We keep hearing the same thing from keyboard players in small bands: they want a string section behind the song and can't carry one. I'd like us to build a portable electronic string keyboard: 49 keys, C to C, two string voices an octave apart, used singly or together. Players hold big chords, so every key held has to sound. It should sound like a section, not one organ pipe. Notes should swell in over anything up to half a second and fade for up to two seconds, both adjustable while playing. No loudspeaker; it feeds an amplifier through a 6.35 mm mono jack.

It sits on a stand or on another keyboard, so at most 1 m wide, 330 mm deep, 125 mm high and 14 kg. Hands must feel at home: octave span 164 to 165 mm, 9 to 11 mm of travel at the front of a white key, 0.5 to 0.9 N at the front edge of any key, and the note starting at 50 to 70% of the travel. Each voice should go on or off with a flick of 1.5 to 4 N. People are rough: allow 50 N on one key or voice switch, and 150 N leaned on the top behind the keys. A at 440 Hz, every note within 5 cents.

Mains is 230 V ±10%, 50 Hz, by an ordinary C13 lead, under 10 W, in rooms up to 40 °C. Metal that a player can touch and a loose mains wire could reach must be earthed. A repairer should be able to change a key or get at a contact without taking the whole keyboard out. We'll sell about 1,000 a year. I want the build cost under 700 dollars each, with the tooling spread over the first 5,000.

## Design

## What the brief fixes

Twenty-nine white keys at a 164.4 mm octave take 681 mm of the width. Chords without limit need a pitch for every key: 49, plus 12 more for the upper voice, so 61. The volume is 1,000 instruments but 49,000 keys, so the key mechanism can pay for tools that the case cannot.

## Fitting it into 1 m by 330 by 125 mm

| Choice | Taken | Weighed against it | Why that loses |
|---|---|---|---|
| Controls | Beside the keys | On the lid, over the levers | The voice switches need 35 mm from panel top to the underside of their board. Over levers at 92 mm that makes 127 mm; the limit is 125 |
| Key | Common steel lever, moulded cap | One-piece moulded key | Seat, guide, stop and spring hook would be repeated in nine moulds; the lever puts them in one die |
| Pitches | One oscillator and dividers | An oscillator for each pitch | 61 circuits to tune and drift |
| Case | Folded sheet, plywood, beech | Moulded shell | A mould about 900 mm long for 1,000 a year works against the cost aim |

The width adds up: 681 mm of keys, a 124 mm left block for controls, a 36 mm right block for the mains switch, two 30 mm cheeks and small gaps make 902 mm. The keys rock 215 mm behind the cheeks' front edge, which leaves about 70 mm behind them for transformer, supply and output circuits. Someone will stand the instrument on its back, and a broken fuse holder can bare live metal. The cheeks therefore run to 300 mm, 5 mm beyond the fuse holder; at 290 mm it would stand 5 mm proud of them.

## A key that feels right and lifts out alone

Each lever is an inverted channel, 8 mm wide, of 0.76 mm steel. It rocks on a tooth of the key frame's rear wall, 200 mm behind the key's front, so 10 mm of travel is only 2.9°. A tab on the tooth stands in a slot of the lever. At the front, a greased rubber bushing on a finger of the frame runs inside the channel with 0.14 mm each side. With the tab's 0.1 mm each side in its slot, that is about 0.25 mm at the key's front, against 0.9 mm between caps.

The spring pulls 9.5 N on a 16.1 mm arm: 9.5 × 16.1 / 200 = 0.77 N at the front. The weight of lever and cap takes off roughly 0.1 N. Sharps are pressed nearer the pivot, so their springs pull only 7 N.

A 50 N push at a white key's front lands on felt in two places: the lever's nose, 141 mm from the pivot, and a foot under the cap at 178 mm. About the foot, 50 × 22 = 1,100 N·mm tips the tail up, and the spring holds it with 8.4 × 196 = 1,650 N·mm. With the nose alone it would be 50 × 59 = 2,950 against 1,330, and the tail would jump.

A retainer strip lies 0.4 mm over the levers. With its one screw out it slides 1 mm and lifts, and keys then come out singly.

## Starting the note at 60%

A plastic actuator under each lever bends a 0.4 mm wire on to a silvered rod. The gap is 1.75 mm. The actuator presses 50 mm from the wire's root and the rod lies at 35 mm, where the wire moves about 0.62 as far. Contact therefore comes after 1.75 / 0.62 = 2.8 mm of the actuator's 4.7 mm. The rest of the travel builds up about 0.1 N on the contact.

Each octave has its own board, rod, wires and slotted comb, so it can be tried on the bench before it goes in.

## Two voices by a flick

Each voice tab rocks 18° on a 3 mm pin. A compression spring passes over centre, 17 mm long at either end and 16 mm in the middle. At the ends it pushes about 2.7 N on a 12 mm arm, or 32 N·mm; a finger 13 mm from the pin needs about 2.5 N. The tab's slope shows whether it is on.

## From one oscillator to a section

A 500 kHz oscillator feeds a top-octave divider with ratios from 239 to 478. A is 500,000 / 284 / 4 = 440.1 Hz. The octave boards halve the pitches downwards. Each key contact charges that key's own capacitor, which gives the fade; a shared amplifier gives the swell. Three delay lines, swept out of step at about 0.8 and 5.8 Hz, make the section.

## Materials and processes

| Pieces | Material | Process, and what it asks |
|---|---|---|
| Levers | Steel DC01, zinc | Progressive die; holes clear of bends |
| White caps (8 shapes), black cap | ABS | Moulding; side core for the window that hooks on the lever |
| Key frame, retainer | Steel DC01, 1.52 and 0.91 mm, zinc | Laser, brake |
| Lid, front rail, rear panel | Steel DC01, 1.21 mm, paint | Laser, brake; earth seats masked |
| Stiffener, brackets; stop rail | Steel DC01, zinc; paint | Laser, brake |
| Cheeks; base | Beech; 12 mm plywood | Router; inside corners rounded for the cutter |
| End blocks | ABS V0, for the mains | Moulding; 2.5 mm walls, 1° draft |
| Tabs, tab frame, combs, knobs | ABS | Moulding; knobs moulded over turned brass hubs |
| Actuators; bushings | Acetal; NBR | Moulding; actuators heat-staked |
| Contact wires; rods | Phosphor bronze; brass C260 | Wire bender, silver plate |
| Springs | Spring steel | Coiler |
| Control plate, badge; knob caps | Aluminium 5052; 6061 | Laser; lathe |
| Boards | FR4 | Etched and soldered |
| Felts | Felt | Steel-rule die |

Bought: potentiometers, lit mains rocker, 6 VA transformer, inlet, fuse holder, jack, feet, dowels, clinch parts and screws.

## Order of assembly

1. Solder and try the keyboard boards; stake the actuators.
2. Build the keybed: frame, bushings, boards, levers, springs, retainer, black caps, white caps.
3. Fit stop rail and rear boards to the base, then keybed, transformer and cheeks.
4. Screw down the two blocks, built on the bench, and press in the lid's dowels.
5. Fit rear panel and front rail, connect, tune.
6. Bolt on the lid's earth lead, slide the lid 9 mm forward, so that its stiffener hooks under the dowels, and screw it at the rear. Test earth and insulation.

## Check against the brief

| Target | Verdict |
|---|---|
| 1 m × 330 × 125 mm | Met: 902 × 300 × 113 mm, over the cheeks and the knobs |
| 14 kg | Met: 12.6 kg |
| 49 keys, octave 164 to 165 mm | Met: 164.4 mm |
| Travel 9 to 11 mm | Met: 10 mm to the felt |
| Key force 0.5 to 0.9 N | To be tested; about 0.65 N, rising by up to 0.1 N |
| Note at 50 to 70% | To be tested; worked at 60% |
| Voice switch 1.5 to 4 N | To be tested; 2 to 3 N |
| 50 N on key or voice switch | To be tested |
| 150 N on top | To be tested. The stiffener and the lid's flat top together would sag about 1.1 mm between the blocks, and 0.2 mm is used up before the stiffener lands on them: 0.2 + 1.1 = 1.3 mm. Its held ends and the screwed rear edge reduce this. The frame's tabs are 3.5 mm high, which leaves 1.5 mm of room; at 4 mm they would leave only 1.0 mm |
| A 440, within 5 cents | Divider within 3 cents; the trimmed instrument to be tested |
| Every held key sounds | Met: a pitch and a contact for each |
| Swell 0.5 s, fade 2 s | Missed in part. Times to be tested; estimated up to 0.7 and 2.4 s. A knob for each, left of the keys, sets them while playing. A note added to a held chord misses the swell: the shared amplifier cannot swell it alone. Is that good enough for the buyer, or is a swell circuit for each key worth its cost? |
| Section sound | To be tested by ear |
| Under 10 W | Not shown yet: the estimate is 4 W, without the new divider chip's current. Work it out again with that |
| Two voices, singly or together | Met: a tab for each |
| 6.35 mm mono jack, C13 lead | Met: both sockets are in the rear panel |
| 230 V ±10%, 40 °C | To be tested: the regulator has no heat sink, and its junction may reach 119 °C of 125. That is with the old divider chip: work it out again with the current that the new one draws |
| Earthing | Lid, rail, panel and key frame bonded; to be tested on each. The control plate is not bonded: the nearest mains lead is over 500 mm away |
| Repair in place | Met; a black key needs its white neighbours out first |
| 700 dollars | Not costed: parts, labour and tooling over the first 5,000 have to be added up before release. One lever die, folded sheet and bought potentiometers serve it |
| 1,000 a year | Missed: the divider chip is sold only as old stock, which can't be relied on. A current programmable logic chip must do its division, perhaps on another supply voltage |

Trade-offs I accept:

- The 49 springs lean the frame's rear wall forward by an estimated 0.8 mm. That leaves a little under 1 mm between a pressed key and the front rail, and half a degree of bend error costs 0.6 mm of it. Measure this on the first frame, and shorten the rail's 11.5 mm lip if the two can touch.
- Plugs in the sockets stand proud of the cheeks, so the leads must be out before the instrument is stood on its back.
- Tuning is reached from below.

Open points, none of them in the model that follows:

- Divider: the new chip, its supply voltage, the power drawn and the regulator's heat have to be worked out, and hold up release.
- Swell: the buyer's answer holds up the octave, generator, voice and ensemble boards, and so release too.
- Cost: it has to be added up before release.
- Front rail: its top edge has no support in its middle. Work out how far a hand's push bends it towards the keys, and add a stay to the base if it reaches them.

design.py (build123d, millimetres) builds the pieces and their assembly, and ends with product, the parts list, where each made piece names the folder of its shop programs. Part 1 of 2:

FILE: design.py
"""49-key string machine: steel-lever keybed, wire contacts, divider organ with a three-phase ensemble."""
from math import asin, atan2, cos, degrees, radians, sin

from build123d import *


# Case
INNER, DEPTH = 421, 300  # half the width between the cheeks; front to rear
CHEEK_T, CHEEK_LOW, CHEEK_TOP, CHEEK_R = 30, 8, 111, 1
SHEET, BEND_R, SHEET_END = 1.21, 1.2, INNER - 0.4
BASE_Z, BASE_T, BASE_Y = 13, 12, (3.5, 285.5)
FLOOR = BASE_Z + BASE_T
TENON, TENON_Y, ROUTER_D = 8, (16, 274), 6.35
LID_TOP, LID_Y, LID_LIP, LID_SKIRT = 107, (159.5, 288.5), 8.5, 41
HOUSING = (TENON_Y[1] - TENON_Y[0] + 9, BASE_T + 0.4, 4)
HAT_Y, HAT_BRIM, HAT_LOW, HAT_END = (181, 227), 13, 96.2, 411  # stiffener, which lands on the blocks under load
# The lid rests on a dowel that is pushed dry into each cheek, and the stiffener's ears slide under them
DOWEL_D, DOWEL_HOLE, DOWEL_L, DOWEL_DEPTH, HAT_EAR, LID_SLIDE = 8, 7.8, 30, 21, (185, 223), 9
DOWEL_AT = (HAT_EAR[0] + DOWEL_D / 2, LID_TOP - SHEET - DOWEL_D / 2)
RAIL_Y, RAIL_TOP, RAIL_LIP, UNDERLAP = 2, 86, 11.5, 24
REAR_Y, REAR_TOP = LID_Y[1] - SHEET, 80
# Front rail and rear panel tie the cheeks together: a flange at each end takes a screw through the cheek
FLANGE, RAIL_FLANGE_Z, REAR_FLANGE_Z, RELIEF = 12.2, (14.7, 83.1), (50, REAR_TOP), 3
TIE_IN, TIE_Z, TIE_HOLE, TIE_BORE, TIE_SUNK = 7.5, 73, 3.4, 7, 5
TIES = [(RAIL_Y + TIE_IN, TIE_Z), (REAR_Y - TIE_IN, TIE_Z)]
BADGE, BADGE_AT = (75, 27, 0.91), (351, 42)
BRACKET_LEG, BRACKET_L, BRACKET_HOLES, BRACKET_Y = 22, 34, [(-10, 14), (10, 14)], (62, 265)
PILOT, PILOT_DEPTH, CLEAR = 2.5, 18, 4  # for 3.5 tapping screws
SMALL_PILOT, SMALL_CLEAR = 2.1, 3.3  # for 2.9 tapping screws
FINE_PILOT, FINE_CLEAR = 1.6, 2.6  # for 2.2 tapping screws
PRESS_HOLE = 4.2  # for M3 self-clinching nuts and standoffs
FRAME_NUT_HOLE, FRAME_CLEAR = 5.4, 4.5  # for M4 self-clinching nuts and their screws
FEET = [(x, y) for x in (-370, 370) for y in (50, 245)]
PANEL_X = (-396, -198, 0, 198, 396)
RAIL_SCREWS = [(x, RAIL_Y + 16) for x in range(PANEL_X[0], PANEL_X[-1] + 1, 99)]
REAR_SCREWS = [(x, REAR_Y - 16) for x in PANEL_X]
LID_SCREWS = [(x, 73) for x in PANEL_X]

# Keyboard; y and z of a key's pieces count from the underside of its lever's web, where it rocks on the frame
KEYS, PITCH, KEYS_X, KEY_TOP = 49, 13.7, 44, 96
WHITE = 12 * PITCH / 7
NATURALS = {0: "C", 2: "D", 4: "E", 5: "F", 7: "G", 9: "A", 11: "B"}
KEYS_HALF = 29 * WHITE / 2
KEY_X = [KEYS_X - KEYS_HALF + 1.5 * WHITE + (n - 2) * PITCH for n in range(KEYS)]
LEVER_T, LEVER_R, LEVER_W, LEVER_H = 0.76, 0.5, 8, 9
CAP_TOP, CAP_H, CAP_WALL, CAP_ROOF, CAP_GAP = LEVER_T + 4, 12, 1.6, 1.6, 0.9
PIVOT_Y, PIVOT_Z = 215, KEY_TOP - CAP_TOP
FRONT, HEAD_END, STEP, CAP_END = -200, -149, -50, -39
BLACK_FRONT, BLACK_W, BLACK_H, BLACK_CROWN, BLACK_RAKE, BLACK_FALL = -148, 12.2, 10, 7.6, 6, (-100, -55)
NOSE, RIBS, ACTUATOR_Y, CAP_SCREW, TAIL = (-141, -133), (-138.5, -120), -95, -44, 18.5
# A tongue of the lever's web passes through a window in the cap's hook wall, and holds the cap down and in line
TONGUE_W, TONGUE_END, HOOK_Y, HOOK_LOW, WINDOW_W, WINDOW_LEAD = 5, -144.5, -142.1, -3, 5.15, 0.2
FELT, FELT_R = (680, 8, 3), 1
STROKE, OVERTRAVEL = 10, 1.5  # to the felt; the room left for it to give
KEY_SIN = STROKE / -FRONT
KEY_ANGLE, KEY_COS = degrees(asin(KEY_SIN)), cos(asin(KEY_SIN))
BUSH_Y, BUSH_W, BUSH_H = (-138.5, -130.5), 6.2, 5.6
BUSH_Z = BUSH_Y[0] * KEY_SIN / KEY_COS - OVERTRAVEL - BUSH_H / 2
NOSE_Z = BUSH_Z - BUSH_H / 2 - LEVER_T
# Every lever's nose lands on one felt, and a foot under each white key's head on another
LANDING, CAP_FOOT, FELT_Y = NOSE_Z * KEY_COS + NOSE[0] * KEY_SIN, (-180, -176), (78, 37)
CAP_FOOT_Z = (LANDING - CAP_FOOT[0] * KEY_SIN) / KEY_COS
LEVER_HOLE, CAP_HOLE, CAP_PILOT, COLLAR_H = 2.4, 2.4, 1.7, 0.5  # a 2.2 sheet-metal screw forms its thread in a drawn collar
STOP_T, STOP_Y, STOP_NOTCH = 0.91, (16, 31, 84.5), (364, 45)  # the stop rail's foot and two legs; the way of an earth lead
STOP_TOP = PIVOT_Z + LANDING - FELT[2]
STOP_SCREWS = [(KEYS_X + x, STOP_Y[0] + 6.5) for x in (-300, -100, 100, 300)]
FRAME_T, FRAME_X, COMB_Y, COMB_Z, FINGER_W = 1.52, (-296, 416), -126.5, -20, 4
# Each lever lies on the shoulders of a tooth of the rear wall, whose tab stands in a slot of the web
WALL_Z, TOOTH_W, FULCRUM_W, FULCRUM_H, FULCRUM_SLOT, ANCHOR_Z, WALL_END = -12, 5.4, 2.2, 3.5, (-0.3, FRAME_T + 0.05), -35, (383, -46)
# One strip over the levers slides into a notch of every tab and is screwed to a post of the wall, so that no key jumps off
RETAINER_T, RETAINER_Y, RETAINER_HOLE, RETAINER_SLIDE, NOTCH_Z, NOTCH_DEPTH = 0.91, (-5, 4), 3.2, 1, (1.2, 2.3), 0.8
POST_X, POST_Z, RETAINER_SCREW = (375, WALL_END[0]), (WALL_Z, -1), (379, -6)
FRAME_SCREWS = [(x, y) for x in (-270, 60, 390) for y in (102, 185)]
KEY_SPRING_D, KEY_SPRING_WIRE = 5, 0.6
# The spring's hooks go round a bridge between two holes of the frame, and round the end of the lever's web
HOOK_R, BRIDGE, ANCHOR_HOLES = (KEY_SPRING_D - KEY_SPRING_WIRE) / 2, 1.6, (3, 9)
LOW_HOOK, HIGH_HOOK = Vector(0, FRAME_T / 2, ANCHOR_Z + 1.72), Vector(0, TAIL - BRIDGE / 2, LEVER_T - 1.7)
SPRING_WAY = (HIGH_HOOK - LOW_HOOK).normalized()
SPRING_FOOT, SPRING_HEAD = LOW_HOOK - SPRING_WAY * HOOK_R, HIGH_HOOK + SPRING_WAY * HOOK_R
KEY_SPRING_L = round((SPRING_HEAD - SPRING_FOOT).length, 2)

# Contacts and boards
PCB, STANDOFF, SPACER = 1.6, 25, 8
PCB_TOP = FLOOR + STANDOFF + PCB
WIRE_D, WIRE_H, WIRE_L, WIRE_R, WIRE_FOOT, WIRE_HOLE, LEG = 0.4, 10.4, 59, 0.8, 6, 0.9, PCB + 1
ROOT_Y, ROD_BACK, ROD_D, ROD_R, ROD_HOLE, CONTACT_GAP = 170, 35, 2, 2.5, 2.2, 1.75
ROD_Y, ROD_H = ROOT_Y - ROD_BACK, WIRE_H - WIRE_D / 2 - CONTACT_GAP - ROD_D / 2
ROD_END, STAPLE = 3.5, 11  # how far a bus rod runs past its last wire; half the length of the short one
STAPLE_SLOT = 3.2  # a short rod is too stiff to spring, so its second leg stands in a plated slot
ROD_HALF, TOP_ROD_X = 5.5 * PITCH + ROD_END, STAPLE - ROD_END
FENCE_Y, FENCE_H, FENCE_SLOT, FORK_Y, COMB_FOOT, COMB_FOOT_T = (-4.4, -2.4), 13, (1, 6), 2.8, -9, 2.4  # the contact comb; y counts from the bus rod
PCB_Y, PCB_HOLE_X, PCB_HOLE_Y = (112, 212), (-3 * PITCH, 3 * PITCH), (ROD_Y + COMB_FOOT, 206)
OCTAVE_X = [KEY_X[12 * n] + 5.5 * PITCH for n in range(4)]
# Each board: x and y of its edges, and its screw holes
OCTAVE = ((0.5 - 6 * PITCH, 6 * PITCH - 0.5), PCB_Y, [(x, y) for x in PCB_HOLE_X for y in PCB_HOLE_Y])
GENERATOR = ((0.5 - PITCH / 2, 45), PCB_Y, [(x, y) for x in (PITCH / 2, 40) for y in PCB_HOLE_Y])
ENSEMBLE = ((-150, 150), (-28, 28), [(x, y) for x in (-145, 0, 145) for y in (-23, 23)])
SUPPLY = ((-40, 40), (-22, 22), [(x, y) for x in (-35, 35) for y in (-17, 17)])
ENSEMBLE_AT, SUPPLY_AT = (-130, 252), (130, 258)
TRIMMER, TUNING_D = (33, 150), 8  # under the generator board, reached through base and key frame
TUNING = [(KEY_X[-1] + TRIMMER[0], TRIMMER[1])]
OCTAVE_WIRES = [((n - 5.5) * PITCH, ROOT_Y) for n in range(12)]
OCTAVE_RODS, GENERATOR_RODS = [(x, ROD_Y) for x in (-ROD_HALF, ROD_HALF)], [(TOP_ROD_X + x, ROD_Y) for x in (-STAPLE, STAPLE)]
WIRE_HOLE_Y = WIRE_FOOT - 0.2  # behind a wire's upright; the leg stands at the back of its hole
STANDOFFS = [(at + x, y) for at, board in [*[(x, OCTAVE) for x in OCTAVE_X], (KEY_X[-1], GENERATOR)] for x, y in board[2]]
COMB_SCREWS = [(at + x, PCB_HOLE_Y[0]) for at in OCTAVE_X for x in PCB_HOLE_X]
SPACERS = [(at[0] + x, at[1] + y) for at, board in ((ENSEMBLE_AT, ENSEMBLE), (SUPPLY_AT, SUPPLY)) for x, y in board[2]]

# Key-end blocks and controls
LEFT_BLOCK, RIGHT_BLOCK = (-SHEET_END, KEYS_X - KEYS_HALF - 0.5), (KEYS_X + KEYS_HALF + 0.5, SHEET_END)
BLOCK_Y, BLOCK_WALL, BLOCK_FOOT = (14.4, 234), 2.5, 10
ARCH = [(36, FLOOR), (44, 70), (225, 70), (228, FLOOR)]
CEILING = KEY_TOP - BLOCK_WALL
BLOCK_SCREW_Y = (BLOCK_Y[0] - 3.8, BLOCK_Y[1] + 3.8)
LEFT_SCREWS = [(x, y) for x in (-385, -320) for y in BLOCK_SCREW_Y]
RIGHT_SCREWS = [(sum(RIGHT_BLOCK) / 2, y) for y in BLOCK_SCREW_Y]
PLATE_AT, PLATE, PLATE_R = (-360, 99), (111, 148, 1.52), 5
PLATE_TOP = KEY_TOP + PLATE[2]
PLATE_SCREWS = [(PLATE_AT[0] + x, PLATE_AT[1] + y) for x in (-49, 49) for y in (-67.5, 67.5)]
PLATE_HOLE, PLATE_SINK = 2.4, 4.4
KNOBS = {"delay": (-379, 122, -10), "sustain": (-331, 122, -22), "volume": (-331, 62, 0)}  # x, y, turn
KNOB_D, KNOB_H, KNOB_Z, KNOB_WALL, GRUB_Z, GRUB_L, GRUB_DRILL, GRUB_CLEAR = 20, 12, PLATE_TOP + 0.6, 2.2, 6.2, 8, 2.5, 3.2
HUB_D, HUB_BORE, HUB_Z, HUB_LIP = 14, 6.1, (3, 9.4), 1  # the knob is moulded over a knurled brass hub, which has the grub screw's thread
KNOB_CAP_D, KNOB_CAP_H, KNOB_CAP_EDGE, SPIGOT, INDEX = 18.6, 2.5, 0.8, (6, 1.5), (0.8, 0.3)
SHAFT_D, SHAFT_FLAT, POT_HOLE, POT_TAG = 6, 1.5, 10.3, -11  # 6 mm flatted shaft in an M10 x 0.75 bush; locating tag
SWITCH_AT, SWITCH_HOLE, SWITCH_TILT = (sum(RIGHT_BLOCK) / 2 + 1, 136, KEY_TOP), (13.2, 27.2), 10

# Voice tabs; y and z count from their pin
TABS_AT = Vector(-380.5, 60, 87)
TAB_W, TAB_PITCH, TAB_WALL, TAB_SWING = 20, 20.6, 1.6, 9
TAB_FRONT, TAB_REAR = (26, 134), (25, 42)  # radius and angle of the top's two edges
TAB_X = (-TAB_PITCH / 2, TAB_PITCH / 2)
TAB_LIP, TAB_SEAT, FRAME_SEAT, PUSHER_Y, PIN_D, PIN_L = -29.5, 29, 45, -15, 3, 50
TAB_BORE = PIN_D + 0.25
TAB_RING, TAB_RING_T, TAB_RING_H = (41.4, -33, FRAME_SEAT + 1.4), 2.5, 4
LEDGE_Y, LEDGE_H = -26, 7.5  # the stop for 'on'
TAB_POSTS = [(x, y) for x in (-28.5, 28.5) for y in (-18, 36)]
VOICE, VOICE_TOP = ((-33, 33), (-36, 58), TAB_POSTS), -23  # the contact wires pass under the toggle springs and their seats
TAB_WIRES = [(x, ROD_BACK) for x in (-7, 7)]
SIN, COS = sin(radians(TAB_SWING)), cos(radians(TAB_SWING))
TOGGLE_D, TOGGLE_WIRE = 6.5, 0.6
TOGGLE_FOOT, TOGGLE_HEAD = Vector(0, FRAME_SEAT, 0), Vector(0, TAB_SEAT * COS, -TAB_SEAT * SIN)
TOGGLE_L = round((TOGGLE_HEAD - TOGGLE_FOOT).length, 2)

# Mains and output
SOCKET_Z, INLET_X, FUSE_X, JACK_X = 46, 360, 315, -330
INLET_HOLE, FUSE_HOLE, JACK_HOLE, STUD_HOLE = (27.5, 20), 12.2, 9.7, 4  # IEC 60320 C14; 5 x 20 fuse; 6.35 mm jack; M4 clinch stud
FUSE_FLAT = 5.3  # from the holder's axis to the flat that keeps it from turning
INLET_SCREWS = [(INLET_X + x, SOCKET_Z) for x in (-20, 20)]
# Earth studs: the head's place, the way along y, and the sheet's thickness. The rail's head lies under the badge
EARTHS = {"inlet": ((288, REAR_Y, SOCKET_Z), -1, SHEET), "panel": ((266, REAR_Y, SOCKET_Z), -1, SHEET), "lid": ((150, LID_Y[1], 88), -1, SHEET),
          "frame rear": ((340, PIVOT_Y, 36), 1, FRAME_T), "frame front": ((391, PIVOT_Y + COMB_Y + FRAME_T, 36), -1, FRAME_T),
          "rail": ((BADGE_AT[0], RAIL_Y, BADGE_AT[1]), 1, SHEET)}
STUDS = {name: Location(Plane(at, x_dir=(0, 0, 1), z_dir=(0, way, 0))) for name, (at, way, t) in EARTHS.items()}
GLAND, GLAND_D = Vector(394, BLOCK_Y[1] - 2, 84), 7  # the mains leads' hole in the right block
TRANSFORMER_AT, TRANSFORMER_FEET = (235, 260), (-30, 30)
TRANSFORMER_SCREWS = [(TRANSFORMER_AT[0] + x, TRANSFORMER_AT[1]) for x in TRANSFORMER_FEET]
BRACKETS = [Pos(side * INNER, y, FLOOR) * Rot(0, 0, 90 * side) for side in (-1, 1) for y in BRACKET_Y]
BRACKET_SCREWS = [tuple((place * Pos(x, y)).position)[:2] for place in BRACKETS for x, y in BRACKET_HOLES]

UP, DOWN = (Align.CENTER, Align.CENTER, Align.MIN), (Align.CENTER, Align.CENTER, Align.MAX)


def span(x, y):
    """A rectangle between two x and two y."""
    return Face(Wire.make_polygon([(x[0], y[0], 0), (x[1], y[0], 0), (x[1], y[1], 0), (x[0], y[1], 0)]))


def polygon(*points):
    with BuildSketch() as outline:
        Polygon(*points, align=None)
    return outline.sketch


def folded(points, t=SHEET, r=BEND_R):
    """The section of a sheet with square folds, with the metal to the left of the points."""
    p = [Vector(q) for q in points]
    lefts = [Vector(a.Y - b.Y, b.X - a.X).normalized() * t for a, b in zip(p, p[1:])]
    with BuildSketch() as section:
        Polygon(*p, *[q + m + n for q, m, n in zip(p, [Vector()] + lefts, lefts + [Vector()])][::-1], align=None)
        for q, m, n in zip(p[1:], lefts, lefts[1:]):
            outside, inside = (q, q + m + n) if m.cross(n).Z > 0 else (q + m + n, q)
            fillet(section.vertices().sort_by_distance(inside)[0], r)
            fillet(section.vertices().sort_by_distance(outside)[0], r + t)
    return section.sketch


def across(section, x0, x1):
    """A y-z section drawn out from x0 to x1."""
    with BuildPart() as bar:
        extrude(Plane.YZ.offset(x0) * section, x1 - x0, dir=(1, 0, 0))
    return bar.part


def turned(*profile):
    """A solid of revolution about z."""
    with BuildPart() as solid:
        revolve(Plane.XZ * polygon(*profile))
    return solid.part


def tube(outer, bore, length):
    return turned((bore / 2, 0), (outer / 2, 0), (outer / 2, length), (bore / 2, length))


# ---------------------------------------------------------------- case

def make_cheek(side):
    with BuildPart() as cheek:
        add(across(span((0, DEPTH), (CHEEK_LOW, CHEEK_TOP)), *sorted((0, side * CHEEK_T))))
        fillet(cheek.edges(), CHEEK_R)
        with BuildSketch(Plane.YZ):  # housing for the base
            with Locations((sum(TENON_Y) / 2, BASE_Z + BASE_T / 2)):
                RectangleRounded(*HOUSING)
        extrude(amount=side * TENON, mode=Mode.SUBTRACT)
        with Locations(Pos(0, *DOWEL_AT) * Rot(0, -90 * side, 0)):
            Hole(DOWEL_HOLE / 2, DOWEL_DEPTH)
        with Locations(*[Pos(side * CHEEK_T, y, z) * Rot(0, 90 * side, 0) for y, z in TIES]):
            CounterBoreHole(TIE_HOLE / 2, TIE_BORE / 2, TIE_SUNK)
        with Locations(*[Pos(0, at + y, FLOOR + z) * Rot(0, -90 * side, 0) for at in BRACKET_Y for y, z in BRACKET_HOLES]):
            Hole(PILOT / 2, PILOT_DEPTH)
    return cheek.part


def make_left_cheek():
    return make_cheek(-1)


def make_right_cheek():
    return make_cheek(1)


BASE_HOLES = {PILOT: FEET + RAIL_SCREWS + REAR_SCREWS + STOP_SCREWS + BRACKET_SCREWS + TRANSFORMER_SCREWS,
              SMALL_PILOT: SPACERS, FINE_PILOT: LEFT_SCREWS + RIGHT_SCREWS, FRAME_CLEAR: FRAME_SCREWS, TUNING_D: TUNING}


def make_base():
    with BuildPart() as base:
        with BuildSketch() as plan:
            add(span((4 - INNER, INNER - 4), BASE_Y))
            add(span((-INNER - TENON, INNER + TENON), TENON_Y))
            fillet([v for v in plan.vertices() if abs(v.X) < INNER and BASE_Y[0] + 1 < v.Y < BASE_Y[1] - 1], 3.5)
            for d, places in BASE_HOLES.items():
                with Locations(*places):
                    Circle(d / 2, mode=Mode.SUBTRACT)
        extrude(amount=BASE_T)
    return base.part


def make_bracket():
    with BuildPart() as bracket:
        add(across(folded([(0, BRACKET_LEG), (0, 0), (BRACKET_LEG, 0)]), -BRACKET_L / 2, BRACKET_L / 2))
        with Locations(Plane.XY, Plane.XZ), Locations(*BRACKET_HOLES):
            Hole(CLEAR / 2)
    return bracket.part


def make_lid():
    front, rear = LID_Y
    with BuildPart() as lid:
        add(across(folded([(rear, LID_TOP - LID_SKIRT), (rear, LID_TOP), (front, LID_TOP), (front, LID_TOP - LID_LIP)]), -SHEET_END, SHEET_END))
        with Locations(Plane.XZ.offset(-rear)), Locations(*LID_SCREWS):
            Cylinder(1.8, 3 * SHEET, mode=Mode.SUBTRACT)
        with Locations(STUDS["lid"]):
            Cylinder(STUD_HOLE / 2, 3 * SHEET, mode=Mode.SUBTRACT)
    return lid.part


def make_stiffener():
    (front, rear), high, low = HAT_Y, LID_TOP - SHEET, HAT_LOW + SHEET
    with BuildPart() as stiffener:
        add(across(folded([(rear + HAT_BRIM, high), (rear, high), (rear, low), (front, low), (front, high), (front - HAT_BRIM, high)]), -HAT_END, HAT_END))
        extrude(Pos(0, 0, HAT_LOW) * span((1.5 - INNER, INNER - 1.5), HAT_EAR), SHEET)
    return stiffener.part


def flanged(section, y, way, z):
    """A panel between the cheeks, whose face at y is folded inward, way along y, at both ends."""
    bend, depth = SHEET + BEND_R, y + way * FLANGE
    plan = [(-INNER, depth), (-INNER, y), (INNER, y), (INNER, depth)][::way]
    with BuildPart() as panel:
        add(across(section, -SHEET_END, SHEET_END))
        for x in (-INNER, INNER - bend):
            add(across(span((y - bend, y + bend), (z[0] - RELIEF, z[1] + RELIEF)), x, x + bend), mode=Mode.SUBTRACT)
        extrude(Pos(0, 0, z[0]) * folded(plan), z[1] - z[0], dir=(0, 0, 1))
        with Locations(Pos(0, y + way * TIE_IN, TIE_Z) * Rot(0, 90, 0)):
            Hole(PRESS_HOLE / 2)
    return panel.part

def make_front_rail():
    low = BASE_Z - SHEET
    with BuildPart() as rail:
        add(flanged(folded([(RAIL_Y + RAIL_LIP, RAIL_TOP), (RAIL_Y, RAIL_TOP), (RAIL_Y, low), (RAIL_Y + UNDERLAP, low)]), RAIL_Y, 1, RAIL_FLANGE_Z))
        with Locations(*RAIL_SCREWS):
            Hole(CLEAR / 2)
        with Locations(STUDS["rail"]):
            Cylinder(STUD_HOLE / 2, 3 * SHEET, mode=Mode.SUBTRACT)
    return rail.part

def make_rear_panel():
    low = BASE_Z - SHEET
    with BuildPart() as panel:
        add(flanged(folded([(REAR_Y - UNDERLAP, low), (REAR_Y, low), (REAR_Y, REAR_TOP)]), REAR_Y, -1, REAR_FLANGE_Z))
        with Locations(*REAR_SCREWS):
            Hole(CLEAR / 2)
        with BuildSketch(Plane.XZ.offset(-REAR_Y)):
            with Locations(*LID_SCREWS, *INLET_SCREWS):
                Circle(PRESS_HOLE / 2)
            with Locations((INLET_X, SOCKET_Z)):
                RectangleRounded(*INLET_HOLE, 2)
            for x, d in ((FUSE_X, FUSE_HOLE), (JACK_X, JACK_HOLE)):
                with Locations((x, SOCKET_Z)):
                    Circle(d / 2)
            with Locations((FUSE_X - FUSE_FLAT - 0.1, SOCKET_Z)):
                Rectangle(2, FUSE_HOLE, align=(Align.MAX, Align.CENTER), mode=Mode.SUBTRACT)
        extrude(amount=SHEET, mode=Mode.SUBTRACT)
        with Locations(STUDS["inlet"], STUDS["panel"]):
            Cylinder(STUD_HOLE / 2, 3 * SHEET, mode=Mode.SUBTRACT)
    return panel.part


def make_plain(length, width, thickness, corner):
    with BuildPart() as plain:
        with BuildSketch():
            RectangleRounded(length, width, corner)
        extrude(amount=thickness)
    return plain.part


def make_badge():
    return make_plain(*BADGE, 0.8)


def make_felt():
    return make_plain(*FELT, FELT_R)


# ---------------------------------------------------------------- keybed

def make_key_frame():
    low, finger = FLOOR - PIVOT_Z, BUSH_Z - FRAME_T / 2
    with BuildPart() as frame:
        add(across(folded([(BUSH_Y[0] + 1.2, finger), (COMB_Y, finger), (COMB_Y, low), (FRAME_T, low), (FRAME_T, FULCRUM_H)], FRAME_T), *FRAME_X))
        for y, root, width in ((COMB_Y, COMB_Z, FINGER_W), (0, WALL_Z, TOOTH_W), (0, 0, FULCRUM_W)):  # guide fingers, teeth, tabs
            with BuildSketch(Plane.XZ.offset(-y)):
                add(span(FRAME_X, (root, FULCRUM_H)))
                add(span((WALL_END[0], FRAME_X[1]), (WALL_END[1], FULCRUM_H)))
                with Locations(*[(x, 0) for x in KEY_X]):
                    Rectangle(width, -2 * COMB_Z, mode=Mode.SUBTRACT)
            extrude(amount=20, both=True, mode=Mode.SUBTRACT)
        with BuildSketch(Plane.XZ):  # spring anchors
            for d, z in zip(ANCHOR_HOLES, (-ANCHOR_HOLES[0] / 2, BRIDGE + ANCHOR_HOLES[1] / 2)):
                with Locations(*[(x, ANCHOR_Z + z) for x in KEY_X]):
                    Circle(d / 2)
        extrude(amount=-FRAME_T, mode=Mode.SUBTRACT)
        add(across(span((0, FRAME_T), POST_Z), *POST_X))
        with BuildSketch(Plane.XZ):  # for the retainer
            with Locations(*[(x + FULCRUM_W / 2, sum(NOTCH_Z) / 2) for x in KEY_X]):
                Rectangle(2 * NOTCH_DEPTH, NOTCH_Z[1] - NOTCH_Z[0])
            with Locations(RETAINER_SCREW):
                Circle(CAP_PILOT / 2)
        extrude(amount=-FRAME_T, mode=Mode.SUBTRACT)
        for d, places in ((PRESS_HOLE, STANDOFFS), (FRAME_NUT_HOLE, FRAME_SCREWS), (TUNING_D, TUNING)):
            with Locations(*[(x, y - PIVOT_Y) for x, y in places]):
                Hole(d / 2)
        with Locations((0, -PIVOT_Y, -PIVOT_Z)), Locations(STUDS["frame rear"], STUDS["frame front"]):
            Cylinder(STUD_HOLE / 2, 3 * FRAME_T, mode=Mode.SUBTRACT)
    return frame.part


def make_key_retainer():
    front, low = RETAINER_Y[0], NOTCH_Z[0]
    with BuildPart() as retainer:
        with BuildSketch(Plane.XY.offset(low)):
            add(span((KEY_X[0] - PITCH / 2, POST_X[0] - RELIEF), RETAINER_Y))
            add(span((KEY_X[-1], POST_X[0]), (front, -1)))
            with Locations(*[(x - RETAINER_SLIDE, FRAME_T / 2) for x in KEY_X]):
                Circle(RETAINER_HOLE / 2, mode=Mode.SUBTRACT)
        extrude(amount=RETAINER_T)
        add(across(folded([(front, low), (FRAME_T, low), (FRAME_T, POST_Z[0])], RETAINER_T), *POST_X))
        with Locations(Plane.XZ), Locations(RETAINER_SCREW):
            Hole(FINE_CLEAR / 2)
    return retainer.part


def make_stop_rail():
    (foot, front, back), top = STOP_Y, STOP_TOP - STOP_T
    with BuildPart() as rail:
        add(across(folded([(foot, FLOOR), (front, FLOOR), (front, top), (back, top), (back, FLOOR)], STOP_T), KEYS_X - FELT[0] / 2, KEYS_X + FELT[0] / 2))
        add(across(span((foot, front), (FLOOR, STOP_NOTCH[1])), STOP_NOTCH[0], INNER), mode=Mode.SUBTRACT)
        with Locations(*STOP_SCREWS):
            Hole(CLEAR / 2)
    return rail.part


def make_lever(collar=True):
    w, low = LEVER_W / 2, NOSE_Z
    with BuildPart() as lever:
        channel = folded([(-2, low), (w, low), (w, LEVER_T), (-w, LEVER_T), (-w, low)], LEVER_T, LEVER_R)
        extrude(Plane.XZ.offset(-TAIL) * channel, TAIL - NOSE[0], dir=(0, -1, 0))
        add(across(span((NOSE[1], TAIL), (low, LEVER_T - LEVER_H)), -w, w), mode=Mode.SUBTRACT)
        with BuildSketch() as tongue:
            add(span((-TONGUE_W / 2, TONGUE_W / 2), (TONGUE_END, NOSE[0])))
            chamfer(tongue.vertices().group_by(Axis.Y)[0], 0.6)
        extrude(amount=LEVER_T)
        with BuildSketch():
            with Locations((0, sum(FULCRUM_SLOT) / 2)):
                Rectangle(FULCRUM_W + 0.2, FULCRUM_SLOT[1] - FULCRUM_SLOT[0])
            with Locations((0, ACTUATOR_Y), (0, TAIL - BRIDGE - LEVER_HOLE / 2)):
                Circle(LEVER_HOLE / 2)
        extrude(amount=LEVER_T, mode=Mode.SUBTRACT)
        if collar:
            with Locations((0, CAP_SCREW)):
                Cylinder((CAP_PILOT + LEVER_T) / 2, COLLAR_H, align=DOWN)
                Hole(CAP_PILOT / 2)
    return lever.part


SKIRT = CAP_TOP - CAP_H
# The lower edge of a cap: a thin lip at the front, a white key's foot, and a flat tail that lies on the lever
CAP_EDGE = [(FRONT - 1, CAP_TOP - 2), *[(y, CAP_FOOT_Z) for y in CAP_FOOT], (HEAD_END - 10, SKIRT), (STEP - 16, SKIRT), (STEP - 2, LEVER_T), (CAP_END + 1, LEVER_T)]


def cross_wall(y, low):
    """A thin wall across a cap, from low up into its roof."""
    high = CAP_TOP + BLACK_H
    return across(polygon((y - 0.46, low), (y + 0.46, low), (y + 0.72, high), (y - 0.72, high)), -20, 20)


def cap_window(rear):
    """The window for the lever's tongue, whose floor falls to the rear as a lead-in, drawn on to y = rear."""
    front = HOOK_Y - 0.5
    return across(polygon((front - 0.5, 0), (front, 0), (rear, WINDOW_LEAD * (front - rear)), (rear, LEVER_T), (front - 0.5, LEVER_T)), -WINDOW_W / 2, WINDOW_W / 2)


def make_cap(form, hollow):
    """Hollows a cap, and gives it its ribs, hook wall, lower edge and screwed tail."""
    with BuildPart() as room:
        add(hollow)
        half = LEVER_W / 2 + 0.15  # the narrow tails of F and B are relieved for the lever
        extrude(Pos(0, 0, LEVER_T) * span((-half, half), (HOOK_Y, STEP - 2)), SKIRT - LEVER_T, taper=-1)
        add([cross_wall(HOOK_Y, HOOK_LOW), *[cross_wall(y, LEVER_T) for y in RIBS]], mode=Mode.SUBTRACT)
    with BuildPart() as cap:
        add(form)
        add([room.part, cap_window(HOOK_Y + 1)], mode=Mode.SUBTRACT)
        add(across(polygon((FRONT - 1, CAP_FOOT_Z - 5), (CAP_END + 1, CAP_FOOT_Z - 5), *CAP_EDGE[::-1]), -20, 20), mode=Mode.SUBTRACT)
        add(across(span((STEP, 0), (LEVER_T + CAP_ROOF, 20)), -20, 20), mode=Mode.SUBTRACT)
        with Locations((0, CAP_SCREW)):
            Hole(CAP_HOLE / 2)
    return cap.part


def make_white_key(n):
    """The cap of the white key n semitones over the lowest."""
    left = KEYS_X - KEYS_HALF + sum(k % 12 in NATURALS for k in range(n)) * WHITE + CAP_GAP / 2 - KEY_X[n]
    right, slot = left + WHITE - CAP_GAP, PITCH - BLACK_W / 2 - CAP_GAP
    tail = (left if (n - 1) % 12 in NATURALS else -slot, right if (n + 1) % 12 in NATURALS or n == KEYS - 1 else slot)
    sole, foot = Plane.XY.offset(CAP_FOOT_Z), sum(CAP_FOOT) / 2

    def prism(inset, rear, top):
        with BuildPart() as solid:
            with BuildSketch(sole):
                add(span((left + inset, right - inset), (FRONT + inset, HEAD_END - inset)))
                add(span((tail[0] + inset, tail[1] - inset), (HEAD_END - inset, rear)))
            extrude(amount=top - CAP_FOOT_Z)
            draft(solid.faces().filter_by(Axis.Z, reverse=True), sole, 0.7)
        return solid.part

    with BuildPart() as form:
        add(prism(0, CAP_END, CAP_TOP))
        corners = form.edges().filter_by_position(Axis.Z, SKIRT + 1, CAP_TOP - 1).filter_by_position(Axis.Y, FRONT, HEAD_END)
        fillet([e for e in corners if not left + 1 < e.center().X < right - 1], 1.2)
        fillet(form.edges().group_by(Axis.Z)[-1], 0.6)
    with BuildPart() as hollow:
        add(prism(CAP_WALL, STEP - CAP_ROOF, CAP_TOP - CAP_ROOF))
        fillet(hollow.edges().group_by(Axis.Z)[-1], 0.5)
        add(cross_wall(foot, CAP_FOOT_Z), mode=Mode.SUBTRACT)
        for side, wall, edge in ((-1, tail[0], left), (1, tail[1], right)):  # ribs carry the tail's walls on to the foot
            if abs(wall - edge) > 2 * CAP_WALL:
                x = wall - side * CAP_WALL / 2
                extrude(Pos(x, 0, CAP_TOP) * span((-0.56, 0.56), (foot, HEAD_END - 1)), -CAP_H, taper=0.5, mode=Mode.SUBTRACT)
    return make_cap(form.part, hollow.part)


def black_form(inset, rear):
    """A black cap's outside, or its hollow: a skirt, and a raked crown that falls away to the rear."""
    foot, waist, low, top = BLACK_W / 2, BLACK_W / 2 - 0.2, SKIRT - 2, CAP_TOP + BLACK_H
    with BuildPart() as form:
        with BuildSketch(Plane.YZ):
            with BuildLine():
                Polyline((BLACK_FALL[1], CAP_TOP), (rear - 0.2, CAP_TOP), (rear, low), (BLACK_FRONT, low),
                         (BLACK_FRONT + 0.2, CAP_TOP), (BLACK_FRONT + BLACK_RAKE, top), (BLACK_FALL[0], top))
                TangentArc((BLACK_FALL[0], top), (BLACK_FALL[1], CAP_TOP), tangent=(1, 0))
            make_face()
            if inset:
                offset(amount=-inset, kind=Kind.INTERSECTION)
        extrude(amount=BLACK_W, both=True)
        with BuildSketch(Plane.XZ):
            Polygon((-foot, low), (foot, low), (waist, CAP_TOP), (BLACK_CROWN / 2, top), (-BLACK_CROWN / 2, top), (-waist, CAP_TOP), align=None)
            if inset:
                offset(amount=-inset, kind=Kind.INTERSECTION)
        extrude(amount=-FRONT, mode=Mode.INTERSECT)
    return form.part


def make_black_key():
    with BuildPart() as form:
        add(black_form(0, CAP_END))
        fillet([e for e in form.edges() if e.center().Z > CAP_TOP + 1 and (abs(e.center().X) > 1 or e.center().Y < BLACK_FALL[0] - 1)], 0.7)
    return make_cap(form.part, black_form(CAP_WALL, STEP))


def make_bushing():
    with BuildPart() as bushing:
        with BuildSketch(Plane.XZ.offset(-BUSH_Y[1])):
            RectangleRounded(BUSH_W, BUSH_H, 0.6)
        extrude(amount=BUSH_Y[1] - BUSH_Y[0])
        with BuildSketch(Plane.XZ.offset(-BUSH_Y[1])):
            Rectangle(FINGER_W - 0.1, FRAME_T - 0.4)
        extrude(amount=BUSH_Y[1] - BUSH_Y[0] - 1.2, mode=Mode.SUBTRACT)
    return bushing.part


ACTUATOR, STUD_D, STUD_HEAD = (6.2, 2.4), 2.2, (3.4, 0.9)
ACTUATOR_L = PIVOT_Z - PCB_TOP - WIRE_H - WIRE_D / 2


def make_actuator(staked=True):
    half, head = ACTUATOR[0] / 2, STUD_HEAD[1]
    with BuildPart() as actuator:
        with BuildSketch(Plane.XZ) as blade:  # with a notch for the contact wire
            add(span((-half, half), (-ACTUATOR_L - 1, 0)))
            chamfer(blade.vertices().group_by(Axis.Y)[-1], LEVER_R)
            with Locations((0, -ACTUATOR_L - 2.2)):
                Circle(2.2, mode=Mode.SUBTRACT)
        extrude(amount=ACTUATOR[1] / 2, both=True)
        Cylinder(STUD_D / 2, LEVER_T + (head if staked else head * (STUD_HEAD[0] / STUD_D) ** 2), align=UP)
        if staked:
            with Locations((0, 0, LEVER_T)):
                Cylinder(STUD_HEAD[0] / 2, head, align=UP)
    return actuator.part


def bent(points, d, radius):
    """Round wire along the points."""
    with BuildPart() as wire:
        with BuildLine() as path:
            FilletPolyline(*points, radius=radius)
        with BuildSketch(Plane(points[0], z_dir=Vector(points[1]) - Vector(points[0]))):
            Circle(d / 2)
        sweep(path=path.line)
    return wire.part


def staple(half):
    return [(-half, 0, -LEG), (-half, 0, ROD_H), (half, 0, ROD_H), (half, 0, -LEG)]


# A wire's foot lies flat on its pad, which sets its height and tilt
WIRE_PATH = [(0, WIRE_FOOT, -LEG), (0, WIRE_FOOT, WIRE_D / 2), (0, 0, WIRE_D / 2), (0, 0, WIRE_H), (0, -WIRE_L, WIRE_H)]


def make_contact_wire():
    return bent(WIRE_PATH, WIRE_D, WIRE_R)


def make_bus_rod():
    return bent(staple(ROD_HALF), ROD_D, ROD_R)


def make_tab_contact():
    return bent(staple(STAPLE), ROD_D, ROD_R)


def make_contact_comb():
    """A slotted fence that aims an octave's wires, with three forks that set its bus rod's height."""
    (wide, floor), half = FENCE_SLOT, ROD_HALF + 1
    with BuildPart() as comb:
        extrude(span((-half, half), FENCE_Y), FENCE_H, taper=1)
        with BuildSketch():
            with Locations(*[(x, COMB_FOOT + 1.25) for x in PCB_HOLE_X]):
                RectangleRounded(7, 9.5, 1)
        extrude(amount=COMB_FOOT_T, taper=1)
        for x in (0, *PCB_HOLE_X):
            extrude(Pos(x, 0) * span((-0.9, 0.9), (FENCE_Y[0] + 1, FORK_Y)), ROD_H + 0.5, taper=1)
        extrude(Pos(0, 0, ROD_H - ROD_D / 2) * span((-half, half), (-ROD_HOLE / 2, ROD_HOLE / 2)), ROD_D, taper=-1, mode=Mode.SUBTRACT)
        for x, y in OCTAVE_WIRES:
            extrude(Pos(x, 0, floor) * span((-wide / 2, wide / 2), FENCE_Y), FENCE_H, taper=-1, mode=Mode.SUBTRACT)
        with Locations(*[(x, COMB_FOOT) for x in PCB_HOLE_X]):
            Hole(1.6)
    return comb.part


def make_key_spring():
    coil = HOOK_R + 1.1
    with BuildPart() as spring:
        add(Pos(0, 0, coil) * tube(KEY_SPRING_D, KEY_SPRING_D - 2 * KEY_SPRING_WIRE, KEY_SPRING_L - 2 * coil))
        with Locations((0, 0, HOOK_R), (0, 0, KEY_SPRING_L - HOOK_R)):
            Torus(HOOK_R, KEY_SPRING_WIRE / 2, rotation=(90, 0, 0))
        Box(2 * KEY_SPRING_D, 2 * KEY_SPRING_D, KEY_SPRING_L, align=UP, mode=Mode.INTERSECT)
    return spring.part


def make_sharp_spring():
    return make_key_spring()  # as fitted the two are alike; this one is wound longer, and pulls less


def make_board(board, wires=(), rods=(), slotted=False):
    x, y, screws = board
    with BuildPart() as bare:
        with BuildSketch():
            add(span(x, y))
            for d, places in ((3.2, screws), (WIRE_HOLE, [(u, v + WIRE_HOLE_Y) for u, v in wires]), (ROD_HOLE, rods)):
                if places:
                    with Locations(*places):
                        Circle(d / 2, mode=Mode.SUBTRACT)
            if slotted:
                with Locations(rods[1]):
                    SlotOverall(STAPLE_SLOT, ROD_HOLE, mode=Mode.SUBTRACT)
        extrude(amount=PCB)
    return bare.part


def make_octave_board():
    return make_board(OCTAVE, OCTAVE_WIRES, OCTAVE_RODS)


def make_generator_board():
    return make_board(GENERATOR, [(0, ROOT_Y)], GENERATOR_RODS, slotted=True)


def make_voice_board():
    return make_board(VOICE, TAB_WIRES, [(-STAPLE, 0), (STAPLE, 0)], slotted=True)


def make_ensemble_board():
    return make_board(ENSEMBLE)


def make_supply_board():
    return make_board(SUPPLY)


# ---------------------------------------------------------------- blocks and controls

def make_block(x, screws):
    """A hollow bridge with a screwed foot at each end."""
    wall, (front, rear) = BLOCK_WALL, BLOCK_Y
    with BuildPart() as block:
        extrude(Pos(0, 0, FLOOR) * span(x, BLOCK_Y), KEY_TOP - FLOOR, taper=1)
        fillet(block.edges().filter_by(lambda e: e.center().Z > FLOOR + 1), 1.5)
        extrude(Pos(0, 0, FLOOR) * span((x[0] + 3, x[1] - 3), (front - BLOCK_FOOT, rear + BLOCK_FOOT)), wall, taper=1)
        extrude(Pos(0, 0, FLOOR) * span((x[0] + wall, x[1] - wall), (front + wall, rear - wall)), CEILING - FLOOR, taper=1, mode=Mode.SUBTRACT)
        add(across(polygon(*ARCH), *x), mode=Mode.SUBTRACT)
        with Locations(*screws):
            Hole(FINE_CLEAR / 2)
    return block.part


def tab_window(front, rear):
    return span((TABS_AT.X - TAB_PITCH - 0.5, TABS_AT.X + TAB_PITCH + 0.5), (TABS_AT.Y + front, TABS_AT.Y + rear))

def make_left_block():
    with BuildPart() as block:
        add(make_block(LEFT_BLOCK, LEFT_SCREWS))
        bosses = (([(TABS_AT.X + x, TABS_AT.Y + y) for x, y in TAB_POSTS], 6, 2.3), (PLATE_SCREWS, 5, 1.8))
        for places, d, pilot in bosses:
            with Locations(*[(x, y, TABS_AT.Z) for x, y in places]):
                Cone(d / 2, d / 2 + 0.1, CEILING - TABS_AT.Z, align=UP)
                Cylinder(pilot / 2, KEY_TOP - TABS_AT.Z, align=UP, mode=Mode.SUBTRACT)
        for side in (-1, 1):  # lugs that keep the tab pin in
            extrude(Pos(TABS_AT.X + side * (PIN_L / 2 + 1.2), TABS_AT.Y, CEILING) * span((-0.9, 0.9), (-3, 3)), TABS_AT.Z - PIN_D / 2 - CEILING, taper=1)
        extrude(Pos(0, 0, CEILING) * tab_window(-26.2, 38), BLOCK_WALL, mode=Mode.SUBTRACT)
        with Locations(*[k[:2] for k in KNOBS.values()]):
            Hole(POT_HOLE / 2)
            with Locations((POT_TAG, 0)):
                Hole(1.7)
    return block.part


def make_right_block():
    with BuildPart() as block:
        add(make_block(RIGHT_BLOCK, RIGHT_SCREWS))
        with Locations(SWITCH_AT):
            Box(*SWITCH_HOLE, 2 * BLOCK_WALL, mode=Mode.SUBTRACT)
        with Locations(GLAND):
            Cylinder(GLAND_D / 2, 2 * BLOCK_WALL, rotation=(90, 0, 0), mode=Mode.SUBTRACT)
    return block.part


def make_control_plate():
    with BuildPart() as plate:
        with BuildSketch():
            with Locations(PLATE_AT):
                RectangleRounded(*PLATE[:2], PLATE_R)
            add(tab_window(-25.3, 24), mode=Mode.SUBTRACT)
            with Locations(*[k[:2] for k in KNOBS.values()]):
                Circle(POT_HOLE / 2, mode=Mode.SUBTRACT)
        extrude(amount=PLATE[2])
        with Locations(*[(x, y, PLATE[2]) for x, y in PLATE_SCREWS]):
            CounterSinkHole(PLATE_HOLE / 2, PLATE_SINK / 2, counter_sink_angle=90)
    return plate.part


def make_knob():
    r, hub, (low, high) = KNOB_D / 2, HUB_D / 2, HUB_Z
    with BuildPart() as knob:
        add(turned((r, 0), (KNOB_CAP_D / 2, KNOB_H), (SPIGOT[0] / 2 + 0.02, KNOB_H), (HUB_BORE / 2, high), (hub, high), (hub, low), (hub - HUB_LIP, low),
                   (hub - HUB_LIP + 0.1, low - HUB_LIP), (r - KNOB_WALL - 0.1, low - HUB_LIP), (r - KNOB_WALL, 0)))
        with Locations(Plane.XZ), Locations((0, GRUB_Z)):
            Cylinder(GRUB_CLEAR / 2, KNOB_D, align=UP, mode=Mode.SUBTRACT)
    return knob.part


def make_knob_hub():
    with BuildPart() as hub:
        add(Pos(0, 0, HUB_Z[0]) * tube(HUB_D, HUB_BORE, HUB_Z[1] - HUB_Z[0]))
        with Locations(Plane.XZ), Locations((0, GRUB_Z)):
            Cylinder(1.5, HUB_D, align=UP, mode=Mode.SUBTRACT)
    return hub.part


def make_knob_cap():
    r, edge = KNOB_CAP_D / 2, KNOB_CAP_EDGE
    with BuildPart() as cap:
        Cylinder(r, KNOB_CAP_H, align=UP)
        chamfer(cap.edges().sort_by(Axis.Z)[-1], edge)
        Cylinder(SPIGOT[0] / 2, SPIGOT[1], align=DOWN)
        with BuildSketch(Plane.XY.offset(KNOB_CAP_H)):  # index line
            with Locations((0, r / 2 + 0.5)):
                SlotCenterToCenter(r, INDEX[0], rotation=90)
        extrude(amount=-INDEX[1], mode=Mode.SUBTRACT)
    return cap.part


def spring_seat(y, way):
    """A ridge with a peg, on which an end of a toggle spring rocks; it faces way along y."""
    high, slope = TOGGLE_D / 2, 1.6
    with BuildPart() as seat:
        add(across(polygon(*[(y + way * u, z) for u, z in ((0, 0), (-slope, high), (-3.4, high), (-3.4, -high), (-slope, -high))]), -high, high))
        with Locations(Pos(0, y - way * slope) * Rot(-90 * way, 0, 0)):
            Cone(2.7, 1.2, 4, align=UP)
    return seat.part


def tab_form(inset):
    """A voice tab's outside, or its hollow: a flat top between two arcs about the pin."""
    (front, a), (rear, b) = TAB_FRONT, TAB_REAR
    high, low = Vector(front, 0).rotate(Axis.Z, a), Vector(rear, 0).rotate(Axis.Z, b)
    with BuildPart() as form:
        with BuildSketch(Plane.YZ):
            with BuildLine():
                Line((-front, 0), (rear, 0))
                RadiusArc((rear, 0), low, -rear)
                Line(low, high)
                RadiusArc(high, (-front, 0), -front)
            make_face()
            if inset:
                offset(amount=-inset, kind=Kind.INTERSECTION)
                add(span((inset - front + 0.05, rear - inset - 0.08), (0, inset)))
        extrude(amount=TAB_W, both=True)
        extrude(span((inset - TAB_W / 2, TAB_W / 2 - inset), (-40, 40)), front, taper=1, mode=Mode.INTERSECT)
    return form.part


def make_tab():
    lip = (CEILING - TABS_AT.Z + TAB_LIP * SIN) / COS
    reach = (-(PUSHER_Y + 0.5) * SIN - VOICE_TOP - WIRE_H - WIRE_D / 2) / COS
    with BuildPart() as tab:
        add(tab_form(0))
        fillet(tab.edges().filter_by(lambda e: e.center().Z > 1), 0.6)
        add(tab_form(TAB_WALL), mode=Mode.SUBTRACT)
        add(across(span((TAB_LIP, 1 - TAB_FRONT[0]), (0, lip)), -9, 9))  # meets the block for 'off' and the frame for 'on'
        add(across(span((TAB_REAR[0] - 1, TAB_SEAT - 2), (0, 2.5)), -3, 3))
        add(spring_seat(TAB_SEAT, 1))
        extrude(Pos(0, PUSHER_Y, -reach) * span((-5.5, 5.5), (-0.5, 0.5)), reach + 17.5, taper=-0.6)  # pusher
        for side in (-1, 1):  # ears round the pin
            add(across(polygon((-4, 0), (-2, -3), (2, -3), (4, 0)), *sorted((side * TAB_W / 2, side * (TAB_W / 2 - TAB_WALL)))))
        with Locations(Rot(0, 90, 0)):
            Hole(TAB_BORE / 2)
    return tab.part


def make_tab_frame():
    wide, front, rear = TAB_RING
    with BuildPart() as frame:
        extrude(span((-wide / 2 - TAB_RING_T, wide / 2 + TAB_RING_T), (front - TAB_RING_T, rear + TAB_RING_T)), TAB_RING_H, both=True, taper=1)
        for x, y in TAB_POSTS:
            extrude(Pos(x / 2, y) * span((-abs(x) / 2, abs(x) / 2), (-1.25, 1.25)), -TAB_RING_H, taper=1)
        extrude(span((-wide / 2, wide / 2), (front, rear)), TAB_RING_H, both=True, taper=-1, mode=Mode.SUBTRACT)
        extrude(span((-wide / 2 - TAB_RING_T, wide / 2 + TAB_RING_T), (front - TAB_RING_T, LEDGE_Y)), -LEDGE_H, taper=1)
        extrude(span((-wide / 2, wide / 2), (front, LEDGE_Y + 1)), TAB_LIP * SIN, taper=1, mode=Mode.SUBTRACT)
        with Locations(*TAB_POSTS):
            Cone(3.1, 3.4, -VOICE_TOP, align=DOWN)
            Cone(SMALL_CLEAR / 2 + 0.2, SMALL_CLEAR / 2, -VOICE_TOP, align=DOWN, mode=Mode.SUBTRACT)
        with Locations(*[(x, 0) for x in TAB_X]):
            add(spring_seat(FRAME_SEAT, -1))
        with Locations(Rot(0, 90, 0)):
            Hole(TAB_BORE / 2)
    return frame.part


def make_toggle_spring():
    return tube(TOGGLE_D, TOGGLE_D - 2 * TOGGLE_WIRE, TOGGLE_L)


# ---------------------------------------------------------------- bought parts

def make_screw(d, length, head, high, point=0.0):
    """Pan head with a cross recess; a tapping screw has a point."""
    tip = (0.1 * d, -length, point) if point else (0.38 * d, -length, 0.12 * d)
    with BuildPart() as screw:
        add(turned((0, -length), tip[:2], (d / 2, tip[2] - length), (d / 2, 0), (head / 2, 0), (head / 2, high / 2), (0.31 * head, high), (0, high)))
        with Locations((0, 0, high)):
            for turn in (0, 90):
                Box(head / 2, d / 5, high, rotation=(0, 0, turn), mode=Mode.SUBTRACT)
    return screw.part


def make_tapping_screw(d, length):
    return make_screw(d, length, 1.89 * d, 0.83 * d, 0.8 * d)


def make_plate_screw():
    with BuildPart() as screw:
        add(turned((0, -9.5), (1.1, -7.8), (1.1, -1.1), (PLATE_SINK / 2, 0), (0, 0)))
        for turn in (0, 90):
            Box(2.2, 0.5, 1.6, rotation=(0, 0, turn), mode=Mode.SUBTRACT)
    return screw.part


def make_grub_screw():
    with BuildPart() as screw:
        add(turned((0, -GRUB_L), (1.15, -GRUB_L), (1.5, 0.35 - GRUB_L), (1.5, 0), (0, 0)))
        with BuildSketch():
            RegularPolygon(0.75, 6, major_radius=False)
        extrude(amount=-3, mode=Mode.SUBTRACT)
    return screw.part


def make_nut(d, flats, high):
    with BuildPart() as nut:
        with BuildSketch():
            RegularPolygon(flats / 2, 6, major_radius=False)
            Circle(d / 2, mode=Mode.SUBTRACT)
        extrude(amount=high)
    return nut.part


def make_clinch_nut(d, shank, body, high):
    return turned((d / 2, -0.9), (shank / 2, -0.9), (shank / 2, 0), (body / 2, 0), (body / 2, high), (d / 2, high))


def make_foot():
    return turned((1.9, 0), (12.5, 0), (10.5, -BASE_Z), (4.5, -BASE_Z), (4.5, -6), (1.9, -6))


def make_ring_terminal():
    with BuildPart() as terminal:
        with BuildSketch():
            Circle(4)
            add(span((0, 12), (-2, 2)))
            Circle(2.15, mode=Mode.SUBTRACT)
        extrude(amount=0.8)
    return terminal.part


def make_cable_tie():
    with BuildPart() as tie:
        add(tube(7.6, 5.6, 2.5))
        with Locations((5, 0)):
            Box(3.5, 4.5, 2.5, align=UP)
    return tie.part


POT_LUGS = [(x, 19, -8.7) for x in (-7.5, 0, 7.5)]  # clockwise end, wiper, anticlockwise end


def make_pot():
    with BuildPart() as pot:
        add(turned((0, -10), (12, -10), (12, 0), (5, 0), (5, 7), (3.05, 7), (3.05, -5), (0, -5)))
        with Locations(*[(x, y - 5, z) for x, y, z in POT_LUGS]):
            Box(2.5, 12, 0.6)
        with Locations((POT_TAG, 0)):
            Box(1.2, 2.8, 2, align=UP)
    return pot.part


def make_pot_shaft():
    with BuildPart() as shaft:
        add(turned((0, -5), (SHAFT_D / 2, -5), (SHAFT_D / 2, 14), (0, 14)))
        add(across(span((-SHAFT_D, -SHAFT_FLAT), (8, 14)), -SHAFT_D, SHAFT_D), mode=Mode.SUBTRACT)
    return shaft.part


SWITCH_LUGS = [(x, y, -23) for x in (-3.5, 3.5) for y in (-7, 7)]


def make_mains_switch():
    w, l = SWITCH_HOLE[0] - 0.2, SWITCH_HOLE[1] - 0.2
    with BuildPart() as switch:
        Box(w + 2, l + 2, 0.8, align=UP)
        Box(w, l - 4, 16, align=DOWN)
        for side in (-1, 1):  # spring barbs
            barb = ((-2, 0), (0, 0), (0, -BLOCK_WALL), (0.6, -BLOCK_WALL), (0, -6), (-2, -14), (-2, -11), (-0.9, -6), (-0.9, -1), (-2, -1))
            add(across(polygon(*[(side * (l / 2 + y), z) for y, z in barb]), -3, 3))
        add(across(span((-10.6, 10.6), (-8, 1)), -5.7, 5.7), mode=Mode.SUBTRACT)
        with Locations(*[(x, y, z + 3) for x, y, z in SWITCH_LUGS]):
            Box(4.8, 0.8, 8)
    return switch.part


def make_mains_rocker():
    with BuildPart() as rocker:
        add(across(polygon((0, -6), (8, -3), (10.2, 0), (9.3, 4.5), (0, 3.6), (-9.3, 4.5), (-10.2, 0), (-8, -3)), -5.5, 5.5))
        fillet(rocker.edges().filter_by(lambda e: e.center().Z > 2 and abs(e.center().Y) > 1), 1)
    return rocker.part


# The sockets have their panel face at z = 0 and reach into the case along -z
# The inlet's lugs are line, earth and neutral as IEC 60320 C14 places them: from outside, with earth on top, line is on the left
INLET_LUGS, FUSE_LUGS, JACK_LUGS = [(-7, -2, -24), (0, 3, -24), (7, -2, -24)], [(-3, 0, -37), (3, 0, -37)], [(-3, 0, -31), (3, 0, -31)]


def make_inlet():
    with BuildPart() as inlet:
        with BuildSketch():
            RectangleRounded(50, 22.5, 8)
            with Locations(*[(x - INLET_X, 0) for x, z in INLET_SCREWS]):
                Circle(1.7, mode=Mode.SUBTRACT)
        extrude(amount=3)
        with BuildSketch():
            RectangleRounded(INLET_HOLE[0] - 0.5, INLET_HOLE[1] - 0.5, 2)
        extrude(amount=-17)
        add(Pos(0, 0, -14) * extrude(polygon((-12.2, -8.2), (12.2, -8.2), (12.2, 3), (7, 8.2), (-7, 8.2), (-12.2, 3)), 17, mode=Mode.PRIVATE), mode=Mode.SUBTRACT)
        with Locations(*[(x, y, z - 1) for x, y, z in INLET_LUGS]):
            Box(2, 4, 24, align=UP)
    return inlet.part


def make_socket(profile, lugs):
    with BuildPart() as socket:
        add(turned(*profile))
        with Locations(*[(x, y, z + 2) for x, y, z in lugs]):
            Box(2.8, 4.8, 6)
    return socket.part
